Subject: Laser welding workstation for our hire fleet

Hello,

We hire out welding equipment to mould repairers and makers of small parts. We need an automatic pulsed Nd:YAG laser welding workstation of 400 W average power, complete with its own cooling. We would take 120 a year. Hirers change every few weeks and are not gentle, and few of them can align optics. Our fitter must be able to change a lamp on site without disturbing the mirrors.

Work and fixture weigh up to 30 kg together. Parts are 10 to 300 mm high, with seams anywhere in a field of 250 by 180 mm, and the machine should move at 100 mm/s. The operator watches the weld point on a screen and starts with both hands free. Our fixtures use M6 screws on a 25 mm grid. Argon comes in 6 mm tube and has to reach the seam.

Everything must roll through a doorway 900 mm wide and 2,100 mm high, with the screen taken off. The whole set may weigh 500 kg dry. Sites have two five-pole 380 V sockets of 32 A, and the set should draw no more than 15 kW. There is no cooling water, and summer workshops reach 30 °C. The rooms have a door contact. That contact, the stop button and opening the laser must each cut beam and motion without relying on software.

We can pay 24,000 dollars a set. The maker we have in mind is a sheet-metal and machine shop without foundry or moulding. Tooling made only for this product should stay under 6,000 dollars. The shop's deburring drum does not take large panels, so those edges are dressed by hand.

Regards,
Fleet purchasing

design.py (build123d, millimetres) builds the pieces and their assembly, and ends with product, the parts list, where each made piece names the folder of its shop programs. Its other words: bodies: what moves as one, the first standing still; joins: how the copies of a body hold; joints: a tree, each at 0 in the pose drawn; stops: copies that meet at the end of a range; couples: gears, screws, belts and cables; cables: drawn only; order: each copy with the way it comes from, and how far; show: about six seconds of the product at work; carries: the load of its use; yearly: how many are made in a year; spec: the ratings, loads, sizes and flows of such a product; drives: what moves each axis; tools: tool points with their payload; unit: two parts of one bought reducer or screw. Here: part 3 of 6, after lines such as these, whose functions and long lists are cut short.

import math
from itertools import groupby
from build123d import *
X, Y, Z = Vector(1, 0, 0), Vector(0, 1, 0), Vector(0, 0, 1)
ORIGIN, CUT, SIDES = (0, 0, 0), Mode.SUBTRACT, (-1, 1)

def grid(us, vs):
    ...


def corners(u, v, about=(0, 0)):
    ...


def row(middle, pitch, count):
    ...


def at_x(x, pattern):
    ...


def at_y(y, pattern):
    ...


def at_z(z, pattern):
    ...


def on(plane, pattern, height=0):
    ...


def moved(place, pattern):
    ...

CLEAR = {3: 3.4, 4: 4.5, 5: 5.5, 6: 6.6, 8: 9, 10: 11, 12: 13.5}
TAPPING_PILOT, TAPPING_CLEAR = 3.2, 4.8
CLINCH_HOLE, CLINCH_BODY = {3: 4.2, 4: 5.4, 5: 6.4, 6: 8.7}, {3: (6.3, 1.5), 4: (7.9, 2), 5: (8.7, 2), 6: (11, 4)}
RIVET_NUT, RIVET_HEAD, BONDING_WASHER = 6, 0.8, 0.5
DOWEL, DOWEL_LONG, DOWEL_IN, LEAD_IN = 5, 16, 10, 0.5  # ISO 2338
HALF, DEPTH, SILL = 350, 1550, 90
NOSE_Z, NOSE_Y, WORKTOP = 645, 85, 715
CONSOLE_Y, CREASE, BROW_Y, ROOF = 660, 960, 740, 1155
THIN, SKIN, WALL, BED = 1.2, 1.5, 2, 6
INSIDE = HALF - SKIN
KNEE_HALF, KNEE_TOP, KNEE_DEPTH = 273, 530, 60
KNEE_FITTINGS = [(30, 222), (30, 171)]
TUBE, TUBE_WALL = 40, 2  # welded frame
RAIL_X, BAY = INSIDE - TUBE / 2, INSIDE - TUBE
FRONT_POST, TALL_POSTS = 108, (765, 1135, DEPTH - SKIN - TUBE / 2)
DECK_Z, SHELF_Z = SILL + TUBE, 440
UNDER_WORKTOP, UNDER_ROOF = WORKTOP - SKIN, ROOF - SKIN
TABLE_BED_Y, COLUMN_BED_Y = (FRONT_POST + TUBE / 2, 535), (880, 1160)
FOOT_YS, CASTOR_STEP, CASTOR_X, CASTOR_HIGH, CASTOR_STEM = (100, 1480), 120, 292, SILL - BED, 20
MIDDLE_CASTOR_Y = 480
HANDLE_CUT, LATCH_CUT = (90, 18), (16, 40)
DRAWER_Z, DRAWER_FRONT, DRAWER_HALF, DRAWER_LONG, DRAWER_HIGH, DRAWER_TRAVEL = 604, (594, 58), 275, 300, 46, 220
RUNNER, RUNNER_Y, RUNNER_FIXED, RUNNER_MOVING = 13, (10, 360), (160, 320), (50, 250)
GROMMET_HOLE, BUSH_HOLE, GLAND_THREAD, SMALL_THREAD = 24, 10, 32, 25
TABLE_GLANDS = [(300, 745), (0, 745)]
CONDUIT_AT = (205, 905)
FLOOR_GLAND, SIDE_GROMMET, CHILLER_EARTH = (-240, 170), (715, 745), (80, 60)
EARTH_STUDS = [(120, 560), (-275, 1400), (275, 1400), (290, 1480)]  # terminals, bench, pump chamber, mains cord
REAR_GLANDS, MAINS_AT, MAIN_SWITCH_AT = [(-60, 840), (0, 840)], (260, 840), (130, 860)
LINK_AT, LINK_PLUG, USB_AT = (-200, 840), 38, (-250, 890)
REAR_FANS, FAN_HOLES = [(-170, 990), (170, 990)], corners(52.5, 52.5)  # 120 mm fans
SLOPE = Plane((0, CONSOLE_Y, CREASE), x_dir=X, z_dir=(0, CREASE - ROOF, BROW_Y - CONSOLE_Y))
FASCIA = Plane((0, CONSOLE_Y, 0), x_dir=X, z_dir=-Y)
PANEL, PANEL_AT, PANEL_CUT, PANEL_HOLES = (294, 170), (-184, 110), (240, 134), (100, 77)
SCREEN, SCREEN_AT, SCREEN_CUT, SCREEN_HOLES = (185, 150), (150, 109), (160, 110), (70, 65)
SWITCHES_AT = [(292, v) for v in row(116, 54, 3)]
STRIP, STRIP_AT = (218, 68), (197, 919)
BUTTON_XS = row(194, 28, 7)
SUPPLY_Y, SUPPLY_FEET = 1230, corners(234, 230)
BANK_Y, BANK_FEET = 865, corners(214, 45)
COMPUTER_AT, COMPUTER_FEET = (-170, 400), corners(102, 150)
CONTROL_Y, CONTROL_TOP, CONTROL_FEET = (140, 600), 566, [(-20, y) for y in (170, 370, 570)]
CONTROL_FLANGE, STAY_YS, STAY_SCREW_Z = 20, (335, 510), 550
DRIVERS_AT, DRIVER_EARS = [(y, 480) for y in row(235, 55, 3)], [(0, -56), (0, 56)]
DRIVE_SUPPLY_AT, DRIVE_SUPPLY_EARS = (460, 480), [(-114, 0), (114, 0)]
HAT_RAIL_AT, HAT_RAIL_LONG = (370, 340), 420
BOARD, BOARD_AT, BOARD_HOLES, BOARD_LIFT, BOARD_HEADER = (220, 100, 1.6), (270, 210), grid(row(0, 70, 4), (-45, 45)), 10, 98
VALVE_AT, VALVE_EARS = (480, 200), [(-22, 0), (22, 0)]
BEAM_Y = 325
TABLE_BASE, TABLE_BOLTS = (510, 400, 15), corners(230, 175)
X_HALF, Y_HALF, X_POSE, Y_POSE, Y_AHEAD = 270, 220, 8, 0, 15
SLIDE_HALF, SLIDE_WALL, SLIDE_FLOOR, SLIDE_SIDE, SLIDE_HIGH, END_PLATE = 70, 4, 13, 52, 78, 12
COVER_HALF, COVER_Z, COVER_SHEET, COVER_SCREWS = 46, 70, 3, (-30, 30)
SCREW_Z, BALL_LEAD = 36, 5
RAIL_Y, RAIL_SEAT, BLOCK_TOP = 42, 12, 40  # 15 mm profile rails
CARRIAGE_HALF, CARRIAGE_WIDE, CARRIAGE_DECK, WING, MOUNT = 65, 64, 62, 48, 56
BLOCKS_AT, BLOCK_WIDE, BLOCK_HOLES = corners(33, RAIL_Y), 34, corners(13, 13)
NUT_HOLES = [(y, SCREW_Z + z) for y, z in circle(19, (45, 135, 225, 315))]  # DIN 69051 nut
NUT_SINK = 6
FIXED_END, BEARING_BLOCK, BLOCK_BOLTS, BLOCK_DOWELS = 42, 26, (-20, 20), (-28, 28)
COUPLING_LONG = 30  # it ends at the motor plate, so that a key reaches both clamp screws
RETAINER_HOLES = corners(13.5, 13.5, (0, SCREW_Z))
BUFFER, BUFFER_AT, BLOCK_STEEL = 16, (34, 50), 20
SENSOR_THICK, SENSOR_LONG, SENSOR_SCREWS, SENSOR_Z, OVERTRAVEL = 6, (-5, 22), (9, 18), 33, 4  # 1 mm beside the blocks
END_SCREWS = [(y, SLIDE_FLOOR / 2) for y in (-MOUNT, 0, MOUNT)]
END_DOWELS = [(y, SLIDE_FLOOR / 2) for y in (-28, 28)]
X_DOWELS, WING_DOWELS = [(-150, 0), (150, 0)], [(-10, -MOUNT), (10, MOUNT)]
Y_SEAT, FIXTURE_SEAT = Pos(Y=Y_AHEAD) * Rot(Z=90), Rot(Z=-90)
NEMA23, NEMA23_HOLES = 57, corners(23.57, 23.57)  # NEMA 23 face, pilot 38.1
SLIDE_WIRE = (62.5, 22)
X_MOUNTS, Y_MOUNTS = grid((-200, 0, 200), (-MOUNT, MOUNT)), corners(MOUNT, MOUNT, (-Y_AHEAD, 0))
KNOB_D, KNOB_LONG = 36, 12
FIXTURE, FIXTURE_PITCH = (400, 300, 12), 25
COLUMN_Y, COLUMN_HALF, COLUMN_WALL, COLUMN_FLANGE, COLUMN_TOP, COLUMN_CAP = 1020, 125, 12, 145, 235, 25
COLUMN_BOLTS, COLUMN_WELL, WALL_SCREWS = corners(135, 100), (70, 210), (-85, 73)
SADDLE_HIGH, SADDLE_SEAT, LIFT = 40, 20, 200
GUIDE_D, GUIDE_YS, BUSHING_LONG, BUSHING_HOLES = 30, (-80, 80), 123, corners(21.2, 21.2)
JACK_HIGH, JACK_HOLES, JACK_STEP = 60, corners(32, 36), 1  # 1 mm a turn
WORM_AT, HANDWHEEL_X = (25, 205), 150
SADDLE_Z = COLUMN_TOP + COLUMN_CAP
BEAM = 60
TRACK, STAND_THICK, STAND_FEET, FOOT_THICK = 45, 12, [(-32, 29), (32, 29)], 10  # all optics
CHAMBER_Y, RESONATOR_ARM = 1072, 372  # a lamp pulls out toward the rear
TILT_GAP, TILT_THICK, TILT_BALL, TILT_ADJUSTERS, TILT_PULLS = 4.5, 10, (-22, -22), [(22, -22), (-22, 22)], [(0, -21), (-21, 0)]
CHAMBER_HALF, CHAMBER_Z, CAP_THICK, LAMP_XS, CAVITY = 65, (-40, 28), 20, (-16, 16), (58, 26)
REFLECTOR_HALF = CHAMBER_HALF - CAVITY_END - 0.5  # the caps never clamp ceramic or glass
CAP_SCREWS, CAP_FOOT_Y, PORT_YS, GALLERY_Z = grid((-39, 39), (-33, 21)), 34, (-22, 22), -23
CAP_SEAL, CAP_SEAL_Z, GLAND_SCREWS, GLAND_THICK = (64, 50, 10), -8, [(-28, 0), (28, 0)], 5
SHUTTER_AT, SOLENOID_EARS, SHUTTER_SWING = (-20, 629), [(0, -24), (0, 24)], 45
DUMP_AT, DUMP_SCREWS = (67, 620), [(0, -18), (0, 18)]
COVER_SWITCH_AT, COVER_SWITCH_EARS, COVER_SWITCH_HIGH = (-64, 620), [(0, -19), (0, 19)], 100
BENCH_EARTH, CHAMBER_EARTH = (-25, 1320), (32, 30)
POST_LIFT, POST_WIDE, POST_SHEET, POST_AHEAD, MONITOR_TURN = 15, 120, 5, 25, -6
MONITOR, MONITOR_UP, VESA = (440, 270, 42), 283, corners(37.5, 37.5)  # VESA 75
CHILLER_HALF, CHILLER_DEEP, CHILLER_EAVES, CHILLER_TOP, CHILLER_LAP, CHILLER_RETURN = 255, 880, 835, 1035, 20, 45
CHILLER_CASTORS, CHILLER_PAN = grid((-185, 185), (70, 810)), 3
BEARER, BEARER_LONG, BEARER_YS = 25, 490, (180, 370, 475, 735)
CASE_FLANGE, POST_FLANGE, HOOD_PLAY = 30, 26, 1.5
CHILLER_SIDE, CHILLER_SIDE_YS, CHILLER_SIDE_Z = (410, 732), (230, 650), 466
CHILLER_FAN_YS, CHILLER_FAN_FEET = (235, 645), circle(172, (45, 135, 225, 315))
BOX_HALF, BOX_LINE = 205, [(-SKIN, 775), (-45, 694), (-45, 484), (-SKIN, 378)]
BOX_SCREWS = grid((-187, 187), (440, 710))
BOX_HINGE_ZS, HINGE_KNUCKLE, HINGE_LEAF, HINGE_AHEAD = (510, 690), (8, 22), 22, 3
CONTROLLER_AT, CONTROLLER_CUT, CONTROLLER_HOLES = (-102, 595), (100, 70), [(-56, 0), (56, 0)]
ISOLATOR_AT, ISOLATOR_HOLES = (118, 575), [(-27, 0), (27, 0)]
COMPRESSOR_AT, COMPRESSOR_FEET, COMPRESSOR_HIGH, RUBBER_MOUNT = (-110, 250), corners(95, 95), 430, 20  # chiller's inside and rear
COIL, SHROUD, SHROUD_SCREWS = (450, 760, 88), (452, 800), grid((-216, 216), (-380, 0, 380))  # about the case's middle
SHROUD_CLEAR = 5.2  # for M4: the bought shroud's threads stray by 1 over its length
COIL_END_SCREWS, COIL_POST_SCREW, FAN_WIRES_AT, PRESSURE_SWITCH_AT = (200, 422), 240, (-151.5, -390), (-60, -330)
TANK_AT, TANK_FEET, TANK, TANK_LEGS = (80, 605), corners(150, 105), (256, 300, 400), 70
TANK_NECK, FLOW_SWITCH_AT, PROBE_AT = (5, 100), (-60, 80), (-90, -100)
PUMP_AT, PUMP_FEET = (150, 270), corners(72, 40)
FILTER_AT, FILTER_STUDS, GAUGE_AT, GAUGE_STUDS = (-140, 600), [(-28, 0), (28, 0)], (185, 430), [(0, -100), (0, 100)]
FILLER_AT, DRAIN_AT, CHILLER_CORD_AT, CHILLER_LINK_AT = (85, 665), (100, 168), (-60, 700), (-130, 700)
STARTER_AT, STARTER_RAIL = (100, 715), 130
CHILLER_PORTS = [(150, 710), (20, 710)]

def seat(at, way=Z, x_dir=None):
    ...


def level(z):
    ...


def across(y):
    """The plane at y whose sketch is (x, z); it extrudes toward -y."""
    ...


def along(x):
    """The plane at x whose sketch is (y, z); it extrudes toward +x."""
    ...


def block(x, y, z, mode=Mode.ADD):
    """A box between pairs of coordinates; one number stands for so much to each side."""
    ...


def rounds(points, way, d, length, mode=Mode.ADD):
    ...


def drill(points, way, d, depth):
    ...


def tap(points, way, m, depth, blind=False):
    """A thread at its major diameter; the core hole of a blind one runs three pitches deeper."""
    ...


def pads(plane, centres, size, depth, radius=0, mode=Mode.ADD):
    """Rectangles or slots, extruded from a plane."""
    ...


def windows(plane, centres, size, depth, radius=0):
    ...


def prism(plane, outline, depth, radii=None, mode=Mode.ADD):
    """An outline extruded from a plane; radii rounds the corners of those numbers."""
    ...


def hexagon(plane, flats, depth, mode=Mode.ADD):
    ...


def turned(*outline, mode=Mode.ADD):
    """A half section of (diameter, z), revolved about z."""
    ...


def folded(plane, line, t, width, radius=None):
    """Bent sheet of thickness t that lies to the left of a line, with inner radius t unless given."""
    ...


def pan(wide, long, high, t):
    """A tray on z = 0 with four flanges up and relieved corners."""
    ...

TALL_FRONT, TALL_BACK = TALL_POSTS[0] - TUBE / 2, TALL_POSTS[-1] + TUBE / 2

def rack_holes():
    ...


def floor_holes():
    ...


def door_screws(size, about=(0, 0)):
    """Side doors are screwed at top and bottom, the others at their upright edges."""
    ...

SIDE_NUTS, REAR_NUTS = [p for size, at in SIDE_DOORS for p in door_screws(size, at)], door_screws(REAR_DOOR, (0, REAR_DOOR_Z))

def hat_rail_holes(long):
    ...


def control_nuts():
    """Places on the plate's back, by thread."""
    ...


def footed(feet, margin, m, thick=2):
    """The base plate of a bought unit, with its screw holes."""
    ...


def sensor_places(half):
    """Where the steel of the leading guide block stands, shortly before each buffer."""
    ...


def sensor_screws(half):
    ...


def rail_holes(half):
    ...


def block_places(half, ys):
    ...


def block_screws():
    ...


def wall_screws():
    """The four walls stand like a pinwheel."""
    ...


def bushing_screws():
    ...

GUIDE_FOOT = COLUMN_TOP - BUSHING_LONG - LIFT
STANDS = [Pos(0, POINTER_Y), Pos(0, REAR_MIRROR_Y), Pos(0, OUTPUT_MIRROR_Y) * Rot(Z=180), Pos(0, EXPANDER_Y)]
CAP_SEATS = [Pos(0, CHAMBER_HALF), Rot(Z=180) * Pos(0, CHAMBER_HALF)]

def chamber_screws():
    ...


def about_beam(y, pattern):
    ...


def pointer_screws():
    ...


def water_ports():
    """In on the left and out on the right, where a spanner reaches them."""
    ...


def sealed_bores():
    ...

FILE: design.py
def make_post_spacer():
    with BuildPart() as spacer:
        turned((10.2, 0), (35, 0), (36, 0.5), (36, POST_LIFT), (10.2, POST_LIFT))
    return spacer.part


def make_monitor_post():
    with BuildPart() as post:
        folded(along(-POST_WIDE / 2), [(-POST_AHEAD, MONITOR_UP + 55), (-POST_AHEAD, 0), (25, 0)], POST_SHEET, POST_WIDE)
        drill([ORIGIN], Z, 10.3, POST_SHEET)
        drill([(x - 14, -POST_AHEAD, MONITOR_UP + z) for x, z in VESA], Y, CLEAR[4], POST_SHEET)
    return post.part


def make_clamp_lever():
    with BuildPart() as lever:
        turned((0, -42), (10, -42), (10, 0), (19, 0), (19, 14), (22, 14), (20, 40), (0, 42))
        prism(across(5), [(6, 26), (74, 42), (74, 50), (6, 39)], 10, {1: 3, 2: 3})
    return lever.part


def make_cord_clip():
    with BuildPart() as clip:
        pads(level(0), [(0, 0)], (18, 18), 1.5, 2)
        block(4, 4.5, (0, 11))
        drill([(-4, 0, 6)], X, 6, 8)
    return clip.part


def make_monitor():
    """Its back lies on y = 0."""
    with BuildPart() as monitor:
        wide, high, deep = MONITOR
        pads(across(0), [(0, 0)], (300, 190), deep - 18, 20)
        pads(across(18 - deep), [(0, 0)], (wide, high), 18, 4)
        windows(across(-deep), [(0, 4)], (410, 231), -2)
        pads(across(-deep), grid(row(180, 12, 5), [10 - high / 2]), (8, 4), 1, 2)
        tap(at_y(0, VESA), -Y, 4, 9)
    return monitor.part


# ---------------------------------------------------------------- chiller

CASE_HALF, CASE_TOP, CHILLER_FLOOR = CHILLER_HALF - SKIN, CHILLER_EAVES + CHILLER_LAP, CASTOR_HIGH + CHILLER_PAN
CHILLER_UNITS = {"Tank": (TANK_AT, TANK_FEET), "Pump": (PUMP_AT, PUMP_FEET)}
SIDE_SCREWS = [p for y in CHILLER_SIDE_YS for p in door_screws(CHILLER_SIDE, (y, CHILLER_SIDE_Z))]
COIL_SCREWS = corners(*COIL_END_SCREWS) + [(side * COIL_POST_SCREW, 0) for side in SIDES]
SIDE_LATCHES, SIDE_HANDLE = [(-160, 326), (160, 326)], (0, 316)


def chiller_nuts():
    """Places in the pan, by thread."""
    return {5: [p for at, feet in CHILLER_UNITS.values() for p in moved(Pos(*at), feet)] + [CHILLER_EARTH], 6: moved(Pos(*COMPRESSOR_AT), COMPRESSOR_FEET)}


def make_chiller_base():
    with BuildPart() as base:
        pan(2 * (CASE_HALF - SKIN), CHILLER_DEEP - 2 * SKIN, 40, CHILLER_PAN)
        middle = Pos(0, -CHILLER_DEEP / 2)
        drill(at_z(0, moved(middle, CHILLER_CASTORS)), Z, 12.5, CHILLER_PAN)
        for m, holes in chiller_nuts().items():
            drill(at_z(0, moved(middle, holes)), Z, CLINCH_HOLE[m], CHILLER_PAN)
    return base.part


def make_chiller_bearer():
    """Square tube along x, welded under the pan beside the feet of compressor and tank."""
    with BuildPart() as bearer:
        pads(along(-BEARER_LONG / 2), [(0, 0)], (BEARER, BEARER), BEARER_LONG, 2 * SKIN)
        windows(along(-BEARER_LONG / 2), [(0, 0)], (BEARER - 2 * SKIN,) * 2, BEARER_LONG, SKIN)
    return bearer.part


def chiller_end():
    """With a return at each side, and a flange on top for the condenser."""
    line, relief = [(-CASE_HALF, CHILLER_RETURN), (-CASE_HALF, 0), (CASE_HALF, 0), (CASE_HALF, CHILLER_RETURN)], 3 * SKIN
    folded(level(CASTOR_HIGH), line, SKIN, CASE_TOP - relief - CASTOR_HIGH)
    folded(along(relief - CASE_HALF), [(CASE_FLANGE, CASE_TOP), (0, CASE_TOP), (0, CASTOR_HIGH)], SKIN, 2 * (CASE_HALF - relief))
    x, y = COIL_END_SCREWS
    for side in SIDES:
        drill(at_x(side * CASE_HALF, [p for p in SIDE_SCREWS if p[0] < CHILLER_RETURN]), -side * X, TAPPING_PILOT, SKIN)
        drill([(side * x, CHILLER_DEEP / 2 - y, CASE_TOP)], -Z, TAPPING_PILOT, SKIN)


def make_chiller_front():
    with BuildPart() as front:
        chiller_end()
        windows(across(SKIN), [(0, 585)], (320, 170), SKIN, 8)
        drill(at_y(0, BOX_SCREWS), Y, TAPPING_CLEAR, SKIN)
        drill(at_y(0, moved(Pos(*STARTER_AT), hat_rail_holes(STARTER_RAIL))), Y, TAPPING_PILOT, SKIN)
    return front.part


def make_chiller_rear():
    with BuildPart() as rear:
        chiller_end()
        for d, holes in ((SMALL_THREAD + 0.5, [*CHILLER_PORTS, CHILLER_CORD_AT, *moved(Pos(*FILTER_AT), FILTER_STUDS)]), (GLAND_THREAD + 0.5, [FILLER_AT]),
                         (16.4, [DRAIN_AT, CHILLER_LINK_AT, *moved(Pos(*GAUGE_AT), GAUGE_STUDS)])):
            drill([(-x, 0, z) for x, z in holes], Y, d, SKIN)
    return rear.part


def make_chiller_post():
    with BuildPart() as post:
        folded(across(35), [(SKIN, CASTOR_HIGH), (SKIN, CASE_TOP), (SKIN - POST_FLANGE, CASE_TOP)], SKIN, 70)
        holes = [(y - CHILLER_DEEP / 2, z) for y, z in SIDE_SCREWS]
        drill(at_x(0, [p for p in holes if abs(p[0]) < 35]), X, TAPPING_PILOT, SKIN)
        drill([(COIL_POST_SCREW + SKIN - CASE_HALF, 0, CASE_TOP)], -Z, TAPPING_PILOT, SKIN)
    return post.part


def make_chiller_side():
    with BuildPart() as side:
        pads(level(0), [(0, 0)], CHILLER_SIDE, THIN)
        windows(level(0), grid(row(0, 72, 5), row(-27, 18, 30)), (58, 9), THIN, 4.5)
        windows(level(0), [SIDE_HANDLE], HANDLE_CUT, THIN)
        windows(level(0), SIDE_LATCHES, LATCH_CUT, THIN)
        drill(at_z(0, door_screws(CHILLER_SIDE)), Z, TAPPING_CLEAR, THIN)
    return side.part


def make_chiller_hood():
    """Upside down, as it is bent. It lies on the condenser's shroud, and hangs clear of the case all round."""
    with BuildPart() as hood:
        u, v, high = CASE_HALF + HOOD_PLAY + SKIN, CHILLER_DEEP / 2 + HOOD_PLAY + SKIN, CHILLER_TOP - CHILLER_EAVES
        pan(2 * u, 2 * v, high, SKIN)
        for i, j in corners(1, 1):  # tabs close the corners to 0.3; the maker welds and grinds them
            block((i * (u - 3 * SKIN), i * (u - SKIN - 0.3)), (j * (v - SKIN), j * v), (6 * SKIN, high))
            block((i * (u - SKIN), i * u), (j * (v - 3 * SKIN), j * (v - SKIN - 0.3)), (6 * SKIN, high))
        for y in CHILLER_FAN_YS:
            drill([(0, y - CHILLER_DEEP / 2, 0)], Z, 310, SKIN)
            drill(at_z(0, moved(Pos(0, y - CHILLER_DEEP / 2), CHILLER_FAN_FEET)), Z, TAPPING_PILOT, SKIN)
        drill(at_z(0, SHROUD_SCREWS), Z, SHROUD_CLEAR, SKIN)
    return hood.part


BOX_FACE = Plane((0, BOX_LINE[1][0], 0), x_dir=X, z_dir=-Y)


def make_control_box():
    with BuildPart() as box:
        folded(along(SKIN - BOX_HALF), BOX_LINE, SKIN, 2 * (BOX_HALF - SKIN))
        windows(BOX_FACE, [CONTROLLER_AT], CONTROLLER_CUT, -SKIN, 2)
        drill(on(BOX_FACE, [ISOLATOR_AT]), Y, 41, SKIN)
        drill(on(BOX_FACE, moved(Pos(*CONTROLLER_AT), CONTROLLER_HOLES) + moved(Pos(*ISOLATOR_AT), ISOLATOR_HOLES)), Y, CLEAR[3], SKIN)
    return box.part


def box_cheek():
    """The right cheek, with a flange that lies on the chiller's front."""
    folded(level(420), [(BOX_HALF, -10), (BOX_HALF, 0), (BOX_HALF - 30, 0)], SKIN, 310)
    outline = [*BOX_LINE, (-0.2, BOX_LINE[-1][1]), (-0.2, 417), (-6, 417), (-6, 733), (-0.2, 733), (-0.2, BOX_LINE[0][1])]
    prism(along(BOX_HALF - SKIN), outline, SKIN)
    drill(at_y(0, BOX_SCREWS[2:]), -Y, TAPPING_PILOT, SKIN)


def make_right_cheek():
    with BuildPart() as cheek:
        box_cheek()
    return cheek.part


def make_left_cheek():
    with BuildPart() as cheek:
        box_cheek()
        mirror(about=Plane.YZ, mode=Mode.REPLACE)
    return cheek.part


def make_hinge_half():
    """About its pin; the knuckle rises from z = 0, and the leaf runs toward +y."""
    with BuildPart() as half:
        d, long = HINGE_KNUCKLE
        rounds([ORIGIN], Z, d, long)
        block((HINGE_AHEAD - 2, HINGE_AHEAD), (0, HINGE_LEAF), (0, long))
    return half.part


def make_chiller_controller():
    with BuildPart() as controller:
        pads(level(0), [(0, 0)], (124, 92), 7, 5)
        pads(level(0), [(0, 0)], (CONTROLLER_CUT[0] - 2, CONTROLLER_CUT[1] - 2), -36, 3)
        rounds([(x, -32, 7) for x in row(-10, 22, 4)] + [(50, 22, 7), (50, -8, 7)], Z, 12, 1.5)
        tap(at_z(0, CONTROLLER_HOLES), Z, 3, 6)
    return controller.part


def make_controller_window():
    with BuildPart() as window:
        pads(level(0), [(0, 0)], (76, 48), 1, 3)
        windows(level(0), [(0, 0)], (64, 36), 1, 2)
    return window.part


def make_isolator_body():
    with BuildPart() as body:
        pads(level(0), [(0, 0)], (70, 70), 8, 5)
        rounds([ORIGIN], -Z, 40, 55)
        tap(at_z(0, ISOLATOR_HOLES), Z, 3, 6)
    return body.part


def make_isolator_knob():
    with BuildPart() as handle:
        turned((0, 0), (60, 0), (58, 12), (0, 13))
        pads(level(10), [(0, 0)], (58, 14), 20, 6)
    return handle.part


def make_fan_guard():
    """Wire basket with the motor in its middle."""
    with BuildPart() as guard:
        rounds([(0, 0, 22)], Z, 100, 35)
        for radius, z in [(r, 54) for r in range(64, 150, 14)] + [(157, 43), (161, 29), (165, 15)]:
            turned((2 * radius - 3, z - 1.5), (2 * radius + 3, z - 1.5), (2 * radius + 3, z + 1.5), (2 * radius - 3, z + 1.5))
        for angle in range(0, 360, 45):
            toe = 180 if angle % 90 else 169
            spoke = [(45, 51), (151, 51), (165, 0), (toe, 0), (toe, 2), (169, 2), (167, 16), (155, 57), (45, 57)]
            prism(Plane.XZ.rotated((0, 0, angle)).offset(-2.5), spoke, 5)
        rounds(at_z(0, CHILLER_FAN_FEET), Z, 16, 2)
        drill(at_z(0, CHILLER_FAN_FEET), Z, TAPPING_CLEAR, 2)
        drill(at_z(2, CHILLER_FAN_FEET), Z, 10, 9)
    return guard.part


def make_fan_impeller():
    with BuildPart() as impeller:
        rounds([(0, 0, -25)], Z, 96, 47)
        for angle in range(0, 360, 72):
            blade = Plane(Rot(Z=angle) * Rot(X=22))
            prism(blade, [(36, -22), (128, -58), (146, 0), (130, 50), (36, 22)], 2, {1: 15, 2: 80, 3: 15})
    return impeller.part


def make_compressor():
    with BuildPart() as compressor:
        footed(COMPRESSOR_FEET, 16, 6, 3)
        top = COMPRESSOR_HIGH
        turned((0, 3), (140, 3), (175, 25), (175, top - 60), (150, top - 25), (80, top - 5), (0, top))
        rounds([(0, -112, 130)], Z, 70, 180)
    return compressor.part


def make_rubber_mount():
    with BuildPart() as mount:
        turned((0, -8), (6, -8), (6, 0), (30, 0), (30, RUBBER_MOUNT), (0, RUBBER_MOUNT))
        tap([(0, 0, RUBBER_MOUNT)], -Z, 6, 8)
    return mount.part


def make_condenser():
    """Its frame lies on z = 0 and closes the case, so all the fans' air crosses the fins; the shroud above carries the hood."""
    with BuildPart() as condenser:
        (wide, long, deep), shroud = COIL, CHILLER_TOP - CASE_TOP - 2 * SKIN
        pads(level(0), [(0, 0)], (2 * CASE_HALF - 6, CHILLER_DEEP - 6), SKIN)
        pads(level(0), [(0, 0)], (wide, long), -deep)
        windows(level(SKIN), grid([0], row(0, 20, 37)), (wide - 20, 14), -deep - SKIN)
        pads(level(SKIN), [(0, 0)], SHROUD, shroud)
        windows(level(SKIN), [(0, 0)], (SHROUD[0] - 2, SHROUD[1] - 2), shroud - 5)
        windows(level(SKIN), [(0, 0)], (SHROUD[0] - 40, SHROUD[1] - 2), shroud)
        rounds(at_z(-deep, [PRESSURE_SWITCH_AT]), -Z, 24, 40)
        drill(at_z(0, [FAN_WIRES_AT]), Z, 12, SKIN)
        drill(at_z(0, COIL_SCREWS), Z, TAPPING_CLEAR, SKIN)
        tap(at_z(SKIN + shroud, SHROUD_SCREWS), -Z, 4, 5)
    return condenser.part


def make_tank():
    """It stands on legs, so that it drains dry."""
    with BuildPart() as tank:
        footed(TANK_FEET, 11, 5)
        pads(level(2), [(-100, 0), (100, 0)], (30, 220), TANK_LEGS - 2)
        pads(level(TANK_LEGS), [(0, 0)], TANK[:2], TANK[2], 15)
        rounds(at_z(TANK_LEGS + TANK[2], [TANK_NECK]), Z, 30, 15)
    return tank.part


def make_pump():
    with BuildPart() as pump:
        footed(PUMP_FEET, 11, 5)
        block(40, 55, (2, 40))
        rounds([(0, -130, 85)], Y, 110, 180)
        rounds([(0, 50, 85)], Y, 130, 70)
        rounds([(0, 85, 85)], Z, 30, 90)
    return pump.part


def make_filter():
    """It hangs outside by its two hollow studs, with room below to drop the bowl."""
    with BuildPart() as housing:
        block(52, 22, (0, 110))
        rounds([(0, -22, 60)], -Y, 92, 20)
        rounds([(0, -42, 60)], -Y, 84, 255)
        rounds(at_z(0, FILTER_STUDS), -Z, SMALL_THREAD, 12)
        rounds(at_z(0, FILTER_STUDS), -Z, 10, 30)
    return housing.part


def make_level_gauge():
    with BuildPart() as gauge:
        pads(level(0), GAUGE_STUDS, (22, 22), 26, 2)
        rounds([(*GAUGE_STUDS[0], 15)], Y, 12, math.dist(*GAUGE_STUDS))
        rounds(at_z(0, GAUGE_STUDS), -Z, 16, 12)
        rounds(at_z(0, GAUGE_STUDS), -Z, 8, 26)
    return gauge.part


def make_filler():
    with BuildPart() as filler:
        turned((0, -35), (24, -35), (24, -12), (GLAND_THREAD, -12), (GLAND_THREAD, 0), (40, 0), (40, 8), (32, 8), (32, 50), (0, 50))
        rounds([(0, 0, 34)], Y, 30, 36)
        rounds([(0, 36, 34)], Y, 42, 14)
    return filler.part


def make_drain_cock():
    with BuildPart() as cock:
        turned((8, -28), (12, -28), (12, -12), (16, -12), (16, 0), (22, 0), (22, 36), (12, 36), (12, 56), (8, 56))
        hexagon(level(0), 22, 8)
        drill([ORIGIN], Z, 8, 8)
        rounds([(0, 6, 22)], Y, 8, 12)
        block((-6, 34), (18, 22), (18, 26))
    return cock.part


def make_water_probe():
    with BuildPart() as probe:
        hexagon(level(0), 17, 8)
        rounds([ORIGIN], Z, 8, 30)
    return probe.part


def make_flow_switch():
    with BuildPart() as switch:
        rounds([ORIGIN], Z, 20, 60)
        rounds([(0, -12, 30)], Y, 36, 30)
    return switch.part


# ---------------------------------------------------------------- places and order of assembly

PLACES, BODIES, JOINS, ORDER = {}, {"frame": []}, [], []
HERE = Location()


class Station:
    """A frame on one body, at which copies are placed; each fitting is a step of the order."""

    def __init__(self, frame=HERE, body="frame", steps=ORDER):
        self.frame, self.body, self.steps = frame, body, steps

    def at(self, place=HERE, body=None):
        return Station(self.frame * (place.location if isinstance(place, Plane) else place), body or self.body, self.steps)

    def point(self, *p):
        return [round(v, 3) for v in (self.frame * Pos(*p)).position]

    def way(self, v):
        return [round(a - b, 3) for a, b in zip((self.frame * Pos(v)).position, self.frame.position)]

    def copy(self, piece, place=HERE, body=None):
        PLACES.setdefault(piece, []).append(self.frame * place)
        name = f"{piece}-{len(PLACES[piece])}"
        BODIES.setdefault(body or self.body, []).append(name)
        return name

    def step(self, names, way=Z, travel=150, path=None, then=()):
        """The way out is given in this frame; then adds moves in the product's."""
        moves = [self.way(Vector(v)) for v in path or [way * travel]] + [list(v) for v in then]
        route = {"path": moves} if len(moves) > 1 else {"from": self.way(way), "travel": travel}
        self.steps.append({"put": names, **route})
        return names

    def fit(self, piece, place=HERE, **route):
        return self.step([self.copy(piece, place)], **route)[0]

    def several(self, piece, places, **route):
        return self.step([self.copy(piece, place) for place in places], **route)

    def unit(self, *parts, **route):
        """The parts of one bought unit, each as (piece, place) or (piece, place, body)."""
        return self.step([self.copy(*part) for part in parts], **route)

    def screws(self, piece, points, way=Z, travel=None, then=()):
        length = float(piece.rpartition("x")[2])
        return self.several(piece, [seat(p, way) for p in points], way=way, travel=travel or length + 2, then=then)

    def aside(self, name):
        """A station at which a group is built apart; bring() puts the group in."""
        self.steps.append({"group": name, "steps": []})
        return Station(self.frame, self.body, self.steps[-1]["steps"])

    def bring(self, name, **route):
        self.step(["@" + name], **route)


def join(how, copy, *others):
    JOINS.extend([copy, other, how] for other in others)
    return copy

def clinched(station, piece, place, holes, side, **route):
    """A sheet whose clinch nuts, given by thread, are pressed in before it is fitted."""
    name = f"{piece} {len(PLACES.get(piece, [])) + 1} with nuts"
    press = station.aside(name)
    sheet = press.fit(piece, place)
    for m, points in holes.items():
        join("press", sheet, *press.several(f"Clinch nut M{m}", [seat(p, side) for p in points], way=side, travel=20))
    station.bring(name, **route)
    return sheet


def fit_dowels(station, holder, points, way=Z):
    """Pressed into the face at these points, from which they stand out along way."""
    join("press", holder, *station.several("Dowel", [seat(Vector(p) - way * DOWEL_IN, way) for p in points], way=way, travel=DOWEL_LONG))


def fit_earth(spot, **route):
    spot.fit("Earth lock washer", **route)
    spot.fit("Earth lug", Pos(Z=0.6), **route)
    spot.screws("Earth screw M5x8", [(0, 0, 1.4)], **route)


def fit_bonded(station, screw, points, way=Z, **route):
    """A serrated washer under the first screw cuts through the paint, and earths the panel."""
    first = Vector(points[0])
    station.fit("Bonding washer", seat(first, way), way=way, travel=10)
    station.screws(screw, [first + way * BONDING_WASHER, *points[1:]], way, **route)


def weld_cabinet(shop):
    """MIG on the frame, stitch welds on the skins. The clinch nuts are masked, and the whole is coated afterwards."""
    upright, crosswise = Rot(X=90), Rot(Z=-90)
    rails = {s: shop.fit("Bottom rail", Pos(s * RAIL_X, SKIN, SILL + TUBE / 2)) for s in SIDES}

    def member(y, top, ends):
        return join("weld", shop.fit("Cross member", Pos(-BAY, y, top - TUBE / 2) * crosswise, travel=800), *ends)

    floor_members = [member(y, DECK_Z, rails.values()) for y in (FRONT_POST, *TALL_POSTS)]
    join("weld", clinched(shop, "Floor", Pos(Z=DECK_Z), {5: at_z(DECK_Z, floor_holes())}, -Z), *floor_members)
    short = {s: join("weld", shop.fit("Short post", Pos(s * RAIL_X, FRONT_POST, DECK_Z) * upright), rails[s]) for s in SIDES}
    tall = {(s, y): join("weld", shop.fit("Tall post", Pos(s * RAIL_X, y, DECK_Z) * upright), rails[s]) for s in SIDES for y in TALL_POSTS}
    shelf_members = [member(y, SHELF_Z, [tall[s, y] for s in SIDES]) for y in TALL_POSTS]
    join("weld", clinched(shop, "Shelf", Pos(Z=SHELF_Z), {5: at_z(SHELF_Z, rack_holes())}, -Z, travel=800), *shelf_members)
    worktop, roof = {}, {}
    for s in SIDES:
        post = tall[s, TALL_POSTS[0]]
        join("weld", shop.fit("Drawer rail", Pos(s * (DRAWER_HALF + RUNNER + RIVET_HEAD + TUBE / 2), TABLE_BED_Y[0], DRAWER_Z), way=s * X), short[s], post)
        worktop[s] = join("weld", shop.fit("Worktop rail", Pos(s * RAIL_X, FRONT_POST - TUBE / 2, UNDER_WORKTOP - TUBE / 2)), short[s], post)
        join("weld", shop.fit("Bracket pad", Pos(X=s * (INSIDE - BED / 2)), way=s * X), worktop[s], post)
        roof[s] = join("weld", shop.fit("Top rail", Pos(s * RAIL_X, TALL_FRONT, UNDER_ROOF - TUBE / 2)), *(tall[s, y] for y in TALL_POSTS))
    for bed, (front, back), top, ends in (("Table bed", TABLE_BED_Y, UNDER_WORKTOP, worktop), ("Column bed", COLUMN_BED_Y, UNDER_ROOF, roof)):
        pair = [member(y, top, ends.values()) for y in (front - TUBE / 2, back + TUBE / 2)]
        join("weld", shop.fit(bed, Pos(Z=top)), *pair)
    join("weld", "Table bed-1", *shop.several("Control stay", [Pos(Y=y) for y in STAY_YS], path=[-Z * 250, X * 450]))
    for s in SIDES:
        for y, back in ((FOOT_YS[0], 0), (MIDDLE_CASTOR_Y - CASTOR_STEP, 0), (FOOT_YS[1], 180)):
            join("weld", shop.fit("Foot plate", Pos(s * RAIL_X, y, SILL - BED / 2) * Rot(X=back) * Rot(Y=90 - 90 * s), way=-Z), rails[s])
    front = join("weld", shop.fit("Front skin", path=[(0, -2, 2), (0, -900, 0)]), *worktop.values())
    join("weld", shop.fit("Knee recess", way=-Z, travel=500), front)
    join("weld", clinched(shop, "Rear skin", Pos(Y=DEPTH), {4: at_y(DEPTH - SKIN, REAR_NUTS)}, -Y, way=Y), *(tall[s, TALL_POSTS[-1]] for s in SIDES))
    console = join("weld", shop.fit("Console skin", travel=500), front, *roof.values())
    for s in SIDES:
        side = clinched(shop, "Side skin", Pos(X=s * (HALF - SKIN / 2) - SKIN / 2), {4: at_x(s * INSIDE, SIDE_NUTS)}, -s * X, way=s * X)
        join("weld", side, rails[s], front, console)


def fit_castor(station):
    return station.unit(("Castor fork", HERE), ("Castor wheel", seat((25, 0, 32), Y)), way=-Z)


def fit_feet(shop):
    for s in SIDES:
        for y in FOOT_YS:
            name = f"foot {s} {y}"
            foot = shop.aside(name).at(Pos(s * RAIL_X, y))
            foot.unit(("Levelling foot", HERE), ("Foot stem", HERE))
            foot.fit("Nut M16", Pos(Z=CASTOR_HIGH - 14.8))
            shop.bring(name, way=-Z)
        for y in (FOOT_YS[0] + CASTOR_STEP, MIDDLE_CASTOR_Y, FOOT_YS[1] - CASTOR_STEP):
            spot = shop.at(Pos(s * CASTOR_X, y) * Rot(Z=90 - 90 * s))
            fit_castor(spot)
            spot.fit("Nut M12", Pos(Z=SILL) * Rot(Z=30), path=[Z * 18, -X * 100, -Z * 150])


BREAKER, CONTACTOR = (54, 80, 72), (45, 78, 86)
RAIL_DEVICES = {"Main breaker": ((72, 80, 72), [-159]), "Contactor": (CONTACTOR, [-85, -20]), "Terminal block": ((72, 78, 66), [45]),
                "Control breaker": ((36, 80, 72), [100]), "Control supply": ((40, 90, 100), [142]), "Safety relay": ((22.5, 99, 110), [177])}
STARTER_DEVICES = {"Chiller breaker": (BREAKER, [-23]), "Chiller contactor": (CONTACTOR, [28])}
CONTROLS = Plane((WALL, 0, 0), x_dir=Y, z_dir=X)


def fit_rail(station, piece, long, devices):
    rail = station.fit(piece)
    for device, (_, xs) in devices.items():
        for x in xs:
            join("clamp", station.fit(device, Pos(X=x), way=X, travel=long), rail)


def fit_gland(hole, insert, sheet, room=45, then=()):
    fit_with_nut(hole, f"{insert} gland", "Ring nut M25", sheet, room, then)


def fit_electrics(shop):
    for z in (DECK_Z + WALL, SHELF_Z + WALL):
        for piece, y, feet in (("Capacitor bank", BANK_Y, BANK_FEET), ("Lamp supply", SUPPLY_Y, SUPPLY_FEET)):
            rack = shop.at(Pos(0, y, z))
            rack.fit(piece, way=Y, travel=900)
            rack.screws("Cap screw M5x8", at_z(2, feet))
    group = shop.aside("controls")
    clinched(group, "Control plate", HERE, control_nuts(), -X)
    plate = group.at(CONTROLS)
    for piece, at, ears in [("Stepper driver", at, DRIVER_EARS) for at in DRIVERS_AT] + [("Drive supply", DRIVE_SUPPLY_AT, DRIVE_SUPPLY_EARS), ("Gas valve", VALVE_AT, VALVE_EARS)]:
        plate.at(Pos(*at)).fit(piece)
        plate.at(Pos(*at)).screws("Button screw M4x8", at_z(3, ears))
    hat = plate.at(Pos(*HAT_RAIL_AT))
    fit_rail(hat, "Hat rail", HAT_RAIL_LONG, RAIL_DEVICES)
    hat.screws("Button screw M4x6", at_z(1, hat_rail_holes(HAT_RAIL_LONG)))
    board = plate.at(Pos(*BOARD_AT))
    board.several("Board spacer", [Pos(*p) for p in BOARD_HOLES])
    board.fit("Interface board", Pos(Z=BOARD_LIFT))
    board.screws("Button screw M3x6", at_z(BOARD_LIFT + BOARD[2], BOARD_HOLES))
    shop.bring("controls", path=[(0, 0, 15), (500, 0, 0)])
    shop.screws("Cap screw M5x8", at_z(DECK_Z + 2 * WALL, CONTROL_FEET), travel=40, then=[-X * 500])
    shop.screws("Cap screw M5x8", at_x(WALL, grid(STAY_YS, [STAY_SCREW_Z])), X, 400)
    computer = shop.at(Pos(*COMPUTER_AT, DECK_Z + WALL))
    computer.fit("Computer", path=[(0, 0, 15), (-400, 0, 0)])
    computer.screws("Cap screw M5x8", at_z(2, COMPUTER_FEET), travel=360, then=[-X * 500])
    for x, z in REAR_FANS:
        fan = shop.at(seat((x, DEPTH - SKIN, z), Y, X))
        fan.fit("Cabinet fan", path=[(0, 0, -200), (0, 60, 0), (math.copysign(400, x), 0, 0)])
        fan.screws("Button screw M4x10", at_z(SKIN, FAN_HOLES))
    for s, piece in zip(SIDES, ("Blind grommet", "Grommet")):
        shop.fit(piece, seat((s * HALF, *SIDE_GROMMET), s * X), way=s * X, travel=20)
    rear = lambda x, z: shop.at(seat((x, DEPTH, z), Y, -X))
    for piece, nut, at in [("Lead gland", 32, at) for at in REAR_GLANDS] + [("Cable gland", 32, MAINS_AT), ("Link socket", 16, LINK_AT), ("USB socket", 22, USB_AT)]:
        fit_with_nut(rear(*at), piece, f"Ring nut M{nut}", SKIN, 150, [X * 700])
    switch = rear(*MAIN_SWITCH_AT)
    switch.unit(("Main switch body", HERE), ("Main switch knob", Pos(Z=8)))
    switch.screws("Cap screw M3x6", at_z(-SKIN, ISOLATOR_HOLES), -Z, 150, [X * 400])
    for at in TABLE_GLANDS:
        fit_gland(shop.at(FASCIA).at(Pos(*at)), "Table", SKIN, 45, [-X * 100, Y * 200, X * 500])
    fit_gland(shop.at(seat((*FLOOR_GLAND, DECK_Z), -Z, X)), "Twin", WALL, 100, [-X * 300])
    fit_with_nut(shop.at(Pos(*CONDUIT_AT, ROOF)), "Conduit gland", "Ring nut M32", SKIN, 150, [X * 300])
    for x, y in EARTH_STUDS:
        fit_earth(shop.at(Pos(x, y, DECK_Z + WALL)), travel=100, then=[X * math.copysign(400, x)])
    for piece, (y, z) in zip(("Socket", "Gas inlet"), KNEE_FITTINGS):
        fit_with_nut(shop.at(seat((-KNEE_HALF, y, z), X)), piece, "Ring nut M16", SKIN, 21.5, [Y * 170, -X * 200])


def fit_with_nut(hole, piece, nut, sheet, room=45, then=()):
    hole.fit(piece, travel=60)
    hole.fit(nut, Pos(Z=-sheet - 5), way=-Z, travel=room, then=then)


def fit_console(shop):
    slope, fascia = shop.at(SLOPE), shop.at(FASCIA)
    slope.fit("Panel bezel")
    panel = slope.at(Pos(*PANEL_AT, WALL))
    readouts = [Pos(x, y, 6) for x, y in ((-48, 40), (-48, 1), (-48, -38), (13, 40), (51, 40))]
    join("glue", panel.fit("Supply panel"), panel.fit("Panel keypad", Pos(32, -18, 6)), *panel.several("Panel readout", readouts))
    panel.screws("Cap screw M3x8", at_z(-WALL - SKIN, corners(*PANEL_HOLES)), -Z, 250, [-X * 400])
    screen = slope.at(Pos(*SCREEN_AT))
    screen.fit("Camera screen")
    screen.screws("Cap screw M3x6", at_z(-SKIN, corners(*SCREEN_HOLES)), -Z, 250, [X * 400])
    for piece, at in zip(("Key switch", "Start button", "Stop button"), SWITCHES_AT):
        fit_with_nut(slope.at(Pos(*at)), piece, "Ring nut M22", SKIN, 250, [X * 200])
    fascia.fit("Button plate", Pos(*STRIP_AT))
    for piece, x in zip(["Green button"] * 2 + ["Red button"] + ["Green button"] * 3 + ["Dimmer"], BUTTON_XS):
        fit_with_nut(fascia.at(Pos(x, STRIP_AT[1], WALL)), piece, "Ring nut M16", WALL + SKIN, 250, [X * 400])


def fit_drawer(shop):
    middle = shop.at(Pos(Z=DRAWER_Z))
    runners = [middle.at(Rot(Y=turn) * Pos(X=DRAWER_HALF + RUNNER)) for turn in (0, 180)]
    for runner, rail in zip(runners, ("Drawer rail-2", "Drawer rail-1")):
        join("stake", rail, *runner.several("Rivet nut", [seat((RIVET_HEAD, y, 0), -X) for y in RUNNER_FIXED], way=-X, travel=20))
        runner.unit(("Runner channel", HERE), ("Runner bar", HERE, "drawer"), way=-Y, travel=400)
        runner.screws("Button screw M4x12", [(-1.5, y, 0) for y in RUNNER_FIXED], -X, 30, [-Y * 500])
    drawer = middle.at(body="drawer").aside("drawer")
    tray, face = drawer.fit("Drawer tray"), drawer.at(seat(ORIGIN, -Y, X))
    front = join("weld", face.fit("Drawer front"), tray)
    join("snap", face.fit("Drawer handle", Pos(Z=THIN)), front)
    join("rests", drawer.fit("Keyboard", Pos(0, 110, THIN - DRAWER_HIGH / 2)), tray)
    middle.bring("drawer", way=-Y, travel=400)
    for runner in runners:
        out = [Z * 45, Y * 800, runner.way(X * 300)]
        runner.at(body="drawer").screws("Button screw M4x8", [(-RUNNER - THIN, y, 0) for y in RUNNER_MOVING], -X, 20, out)


def fit_bearing(station, size, place, rotor, way):
    return station.unit((f"Bearing {size} outer", place), (f"Bearing {size} inner", place, rotor), way=way, travel=40)


def fit_knob(station, piece, flat):
    station.fit(piece)
    station.screws("Set screw M4x12", [(flat + 12, 0, KNOB_LONG / 2)], X, 20)


def build_slide(fixed, axis, half, pose, mounts):
    """One slide of the cross table, on the station that carries it. Gives the station of its carriage."""
    rotor = f"{axis} screw"
    moving, turning = fixed.at(Pos(X=pose), f"{axis} carriage"), fixed.at(seat((0, 0, SCREW_Z), X, Z), rotor)
    base = fixed.fit(f"{axis} base")
    fixed.screws("Cap screw M6x16", at_z(SLIDE_FLOOR - 6.5, mounts), travel=30)
    fixed.several(f"{axis} rail", [Pos(0, s * RAIL_Y, RAIL_SEAT) for s in SIDES])
    fixed.screws("Cap screw M4x20", at_z(RAIL_SEAT + 9.7, grid(rail_holes(half), (-RAIL_Y, RAIL_Y))), travel=30)
    fixed.several("Limit sensor", [seat((x, SLIDE_HALF - SLIDE_WALL, SENSOR_Z), -Y, X) for x in sensor_places(half)])
    fixed.screws("Button screw M3x8", sensor_screws(half), Y)
    for x, y in reversed(BLOCKS_AT):
        moving.fit("Rail block", Pos(x, y, RAIL_SEAT), way=-X, travel=2 * half)
    carriage = moving.fit("Carriage")
    moving.screws("Cap screw M4x20", at_z(BLOCK_TOP + 16, block_screws()), travel=45)
    fit_dowels(moving, carriage, at_z(SLIDE_HIGH, WING_DOWELS))
    fit_dowels(fixed, base, at_z(RAIL_SEAT, block_places(half, BLOCK_DOWELS)))
    for side in SIDES:
        fit_dowels(fixed, base, at_x(side * half, END_DOWELS), side * X)

    end = fixed.aside(f"{axis} fixed bearing").at(Pos(X=half - FIXED_END))
    end.fit("Bearing block")
    for x in (-16, -8):
        fit_bearing(end, 7001, seat((x, 0, SCREW_Z), X), rotor, X)
    end.fit("Bearing retainer", way=X)
    end.screws("Cap screw M4x10", at_x(3, RETAINER_HOLES), X)
    end.fit("Buffer", seat((-BEARING_BLOCK, *BUFFER_AT), -X), way=-X)
    fixed.bring(f"{axis} fixed bearing")
    fixed.screws("Cap screw M6x50", at_z(CARRIAGE_DECK - 9, block_places(half, BLOCK_BOLTS)), travel=60)

    screw = fixed.step([turning.copy(f"{axis} ball screw"), moving.copy(f"{axis} ball nut", Pos(X=NUT_SINK - CARRIAGE_HALF))], -X, 2 * half + 50)[0]
    moving.screws("Cap screw M5x20", at_x(NUT_SINK - CARRIAGE_HALF - 10, NUT_HOLES), -X)
    turning.fit("Lock nut", Pos(Z=half - FIXED_END))
    coupling = turning.fit("Coupling", Pos(Z=half - COUPLING_LONG) * Rot(Z=-90))
    plate = fixed.fit("Motor plate", Pos(X=half), way=X)
    join("press", fixed.fit("Wire bush", seat((half + END_PLATE, *SLIDE_WIRE), X), way=X), plate)
    fixed.screws("Cap screw M5x16", at_x(half + END_PLATE - 5.5, END_SCREWS), X, 25)
    face = (half + END_PLATE, 0, SCREW_Z)
    _, shaft = fixed.unit(("Table stator", seat(face, X, Y)), ("Table rotor", seat(face, X, Z), rotor), way=X)
    join("clamp", coupling, screw, shaft)
    fixed.screws("Cap screw M4x16", [(face[0] + 5, y, SCREW_Z + z) for y, z in NEMA23_HOLES], X, 70)

    join("press", screw, fit_bearing(fixed, 6000, seat((-half - 8, 0, SCREW_Z), X), rotor, -X)[1])
    end = fixed.aside(f"{axis} far end").at(Pos(X=-half))
    end.fit("Far plate")
    end.fit("Buffer", seat((0, *BUFFER_AT), X), way=X)
    fixed.bring(f"{axis} far end", way=-X)
    fixed.screws("Cap screw M5x16", at_x(5.5 - half - END_PLATE, END_SCREWS), -X, 25)
    fit_knob(turning.at(Pos(Z=face[0] + 58)), "Table knob", 3.5)
    fit_knob(turning.at(Pos(Z=-face[0] - 2) * Rot(X=180)), "Table knob", 3.5)
    fixed.fit(f"{axis} cover", Pos(Z=COVER_Z))
    fixed.screws("Button screw M4x8", at_z(COVER_Z + COVER_SHEET, grid((-half - END_PLATE / 2, half + END_PLATE / 2), COVER_SCREWS)))
    return moving.at(Pos(Z=SLIDE_HIGH))


def build_table(shop):
    worktop = shop.at(Pos(0, BEAM_Y, WORKTOP))
    table = worktop.aside("table")
    fit_dowels(table, table.fit("Table base"), at_z(TABLE_BASE[2], X_DOWELS))
    x_top = build_slide(table.at(Pos(Z=TABLE_BASE[2])), "X", X_HALF, X_POSE, X_MOUNTS)
    y_top = build_slide(x_top.at(Y_SEAT), "Y", Y_HALF, Y_POSE, Y_MOUNTS)
    y_top.fit("Fixture plate", FIXTURE_SEAT)
    y_top.screws("Cap screw M6x16", at_z(FIXTURE[2] - 6.5, corners(MOUNT, MOUNT)), travel=25)
    worktop.bring("table", travel=500)
    worktop.screws("Cap screw M6x16", at_z(TABLE_BASE[2] - 6.5, TABLE_BOLTS), travel=25)


def build_column(shop):
    roof = shop.at(Pos(0, COLUMN_Y, ROOF))
    column = roof.aside("column")
    lift, crank = column.at(body="laser"), column.at(seat((0, *WORM_AT), X, -Z), "handwheel")
    column.fit("Column cap", Pos(Z=COLUMN_TOP))
    column.several("Ball bushing", [Pos(0, y, COLUMN_TOP) for y in GUIDE_YS], way=-Z)
    column.screws("Cap screw M6x20", at_z(COLUMN_TOP - 10, bushing_screws()), -Z)
    column.step([column.copy("Jack housing"), crank.copy("Jack worm"), lift.copy("Jack screw")], -Z)
    column.screws("Cap screw M6x70", at_z(COLUMN_TOP - JACK_HIGH, JACK_HOLES), -Z)
    crank.fit("Crank shaft", Pos(Z=43))
    crank.screws("Set screw M5x5", [(10.5, 0, 53)], X)
    for turn in (90, 180, 270):
        column.fit("Column wall", Rot(Z=turn), way=-Z)
    wall = column.fit("Crank wall", way=X)
    column.screws("Cap screw M5x30", at_z(SADDLE_Z - 6, wall_screws()), travel=40)
    join("press", column.fit("Crank bush", seat((COLUMN_HALF, *WORM_AT), X), way=X), wall)
    crank.at(Pos(Z=HANDWHEEL_X)).unit(("Handwheel", HERE), ("Folding handle", HERE))
    crank.screws("Set screw M5x8", [(13.98, 0, HANDWHEEL_X + 8)], X)
    column.fit("Column base", way=-Z)
    column.screws("Cap screw M5x16", at_z(5.5, wall_screws()), -Z, 25)
    lift.several("Guide shaft", [Pos(Y=y) for y in GUIDE_YS], travel=400)
    lift.fit("Saddle", Pos(Z=SADDLE_Z))
    lift.screws("Cap screw M10x25", [(0, y, SADDLE_Z + SADDLE_HIGH - 11) for y in (0, *GUIDE_YS)], travel=40)
    lift.several("Stop washer", [Pos(0, y, GUIDE_FOOT - 6) for y in GUIDE_YS], way=-Z)
    lift.screws("Cap screw M10x25", [(0, y, GUIDE_FOOT - 6) for y in GUIDE_YS], -Z)
    roof.bring("column")
    roof.screws("Cap screw M6x20", at_z(COLUMN_WALL, COLUMN_BOLTS))


def build_chamber(deck):
    chamber = deck.aside("pump chamber").at(Pos(0, CHAMBER_Y, BEAM))
    chamber.fit("Chamber body")
    for side, port in zip(SIDES, water_ports()):
        chamber.fit("Hose tail", seat(port, side * X, Y), way=side * X)
    chamber.fit("Reflector", way=Y)
    chamber.fit("Rod flow tube", seat(ORIGIN, Y), way=Y)
    chamber.several("Lamp flow tube", [seat((x, 0, 0), Y) for x in LAMP_XS], way=Y)
    caps = [chamber.at(place) for place in CAP_SEATS]
    for cap in caps:
        cap.fit("Cavity end", Pos(Y=REFLECTOR_HALF - CHAMBER_HALF), way=Y)
        cap.fit("Cap seal", seat((0, 0.5, CAP_SEAL_Z), Y, X), way=Y)
        cap.fit("Chamber cap", way=Y)
        cap.screws("Cap screw M5x30", at_y(CAP_THICK, CAP_SCREWS), Y)
    rod = chamber.fit("Laser rod", seat((0, -92.5, 0), Y), way=Y, travel=250)
    lamps = chamber.several("Xenon lamp", [seat((x, 0, 0), Y) for x in LAMP_XS], way=Y, travel=300)
    for cap, glasses in zip(caps, (lamps, lamps[::-1])):
        for (at, d), glass in zip(sealed_bores(), glasses + [rod]):
            join("press", cap.fit(f"O-ring {d}x2", seat((at[0], CAP_THICK - 1.3, 0), Y), way=Y), glass)
        cap.fit("Gland plate", Pos(Y=CAP_THICK), way=Y)
        cap.screws("Cap screw M4x12", at_y(CAP_THICK + GLAND_THICK, GLAND_SCREWS), Y)
        for x in LAMP_XS:
            end = cap.at(seat((x, 119 - CHAMBER_HALF, 0), Y, Z))
            clamp = end.fit("Lamp clamp")
            end.screws("Set screw M4x5", [(7.5, 0, 7), (7.5, 0, 21)], X)
            join("press", end.fit("Lamp boot"), clamp)
    deck.bring("pump chamber")
    deck.screws("Cap screw M5x16", at_z(FOOT_THICK, chamber_screws()))
    fit_earth(deck.at(Pos(0, CHAMBER_Y, BEAM + CHAMBER_Z[1]) * Pos(*CHAMBER_EARTH) * Rot(Z=180)))
    fit_earth(deck.at(Pos(*BENCH_EARTH) * Rot(Z=180)))


def build_optics(deck):
    pointer, rear, output, expander = [deck.at(place) for place in STANDS]
    for stand in (rear, output, expander):
        stand.fit("Optic stand")
        stand.screws("Cap screw M5x16", at_z(FOOT_THICK, STAND_FEET))
    for stand, mirror in ((rear, "Rear mirror"), (output, "Output mirror")):
        stand.fit("Pivot ball", Pos(about_beam(-TILT_GAP / 2, [TILT_BALL])[0]), way=-Y, travel=20)
        plate = stand.aside(mirror).at(Pos(0, -TILT_GAP, BEAM))
        plate.fit("Mirror plate")
        plate.fit(mirror, seat((0, -2, 0), -Y), way=-Y)
        plate.screws("Soft screw M4x16", [(0, -5, 26)], travel=20)
        stand.bring(mirror, path=[(0, -20, 0), (0, 0, 150)])
        stand.several("Wave washer", [seat(p, Y) for p in about_beam(STAND_THICK, TILT_PULLS)], way=Y, travel=20)
        stand.screws("Cap screw M4x25", about_beam(STAND_THICK + 0.6, TILT_PULLS), Y)
        stand.several("Lock ring", [seat(p, Y) for p in about_beam(STAND_THICK, TILT_ADJUSTERS)], way=Y, travel=20)
        stand.several("Adjuster", [seat(p, Y) for p in about_beam(-TILT_GAP, TILT_ADJUSTERS)], way=Y, travel=30)
    stand = pointer.aside("pointer")
    stand.fit("Optic stand")
    sleeve = stand.at(seat((0, STAND_THICK / 2, BEAM), Y, X))
    sleeve.fit("Pointer sleeve", way=-Z)
    sleeve.fit("Red pointer", Pos(Z=-22))
    for out, z in pointer_screws():
        sleeve.screws("Set screw M3x8", [out * 14 + Z * z], out)
    pointer.bring("pointer")
    pointer.screws("Cap screw M5x16", at_z(FOOT_THICK, STAND_FEET))
    expander.fit("Expander", seat((0, STAND_THICK / 2, BEAM), -Y), way=-Y, travel=45)
    for stand in (pointer, expander):
        stand.screws("Set screw M5x12", [(0, STAND_THICK / 2, BEAM + 26.98)], travel=20)
    solenoid = deck.at(Pos(*SHUTTER_AT))
    solenoid.unit(("Solenoid case", HERE), ("Solenoid rotor", HERE, "shutter"))
    solenoid.screws("Button screw M4x10", at_z(3, SOLENOID_EARS))
    arm = solenoid.at(Pos(Z=BEAM) * Rot(Z=-45), "shutter")
    blade = arm.fit("Shutter arm")
    arm.screws("Set screw M4x5", [(-8, 0, -5)], -X)
    join("glue", arm.fit("Shutter mirror", seat((24, 6, 0), Y, X), way=Y, travel=15), blade)
    deck.fit("Beam dump", Pos(*DUMP_AT))
    deck.at(Pos(*DUMP_AT)).screws("Cap screw M4x40", at_z(34, DUMP_SCREWS), travel=85)
    deck.fit("Cover switch", Pos(*COVER_SWITCH_AT))
    deck.at(Pos(*COVER_SWITCH_AT)).screws("Button screw M4x10", at_z(3, COVER_SWITCH_EARS))
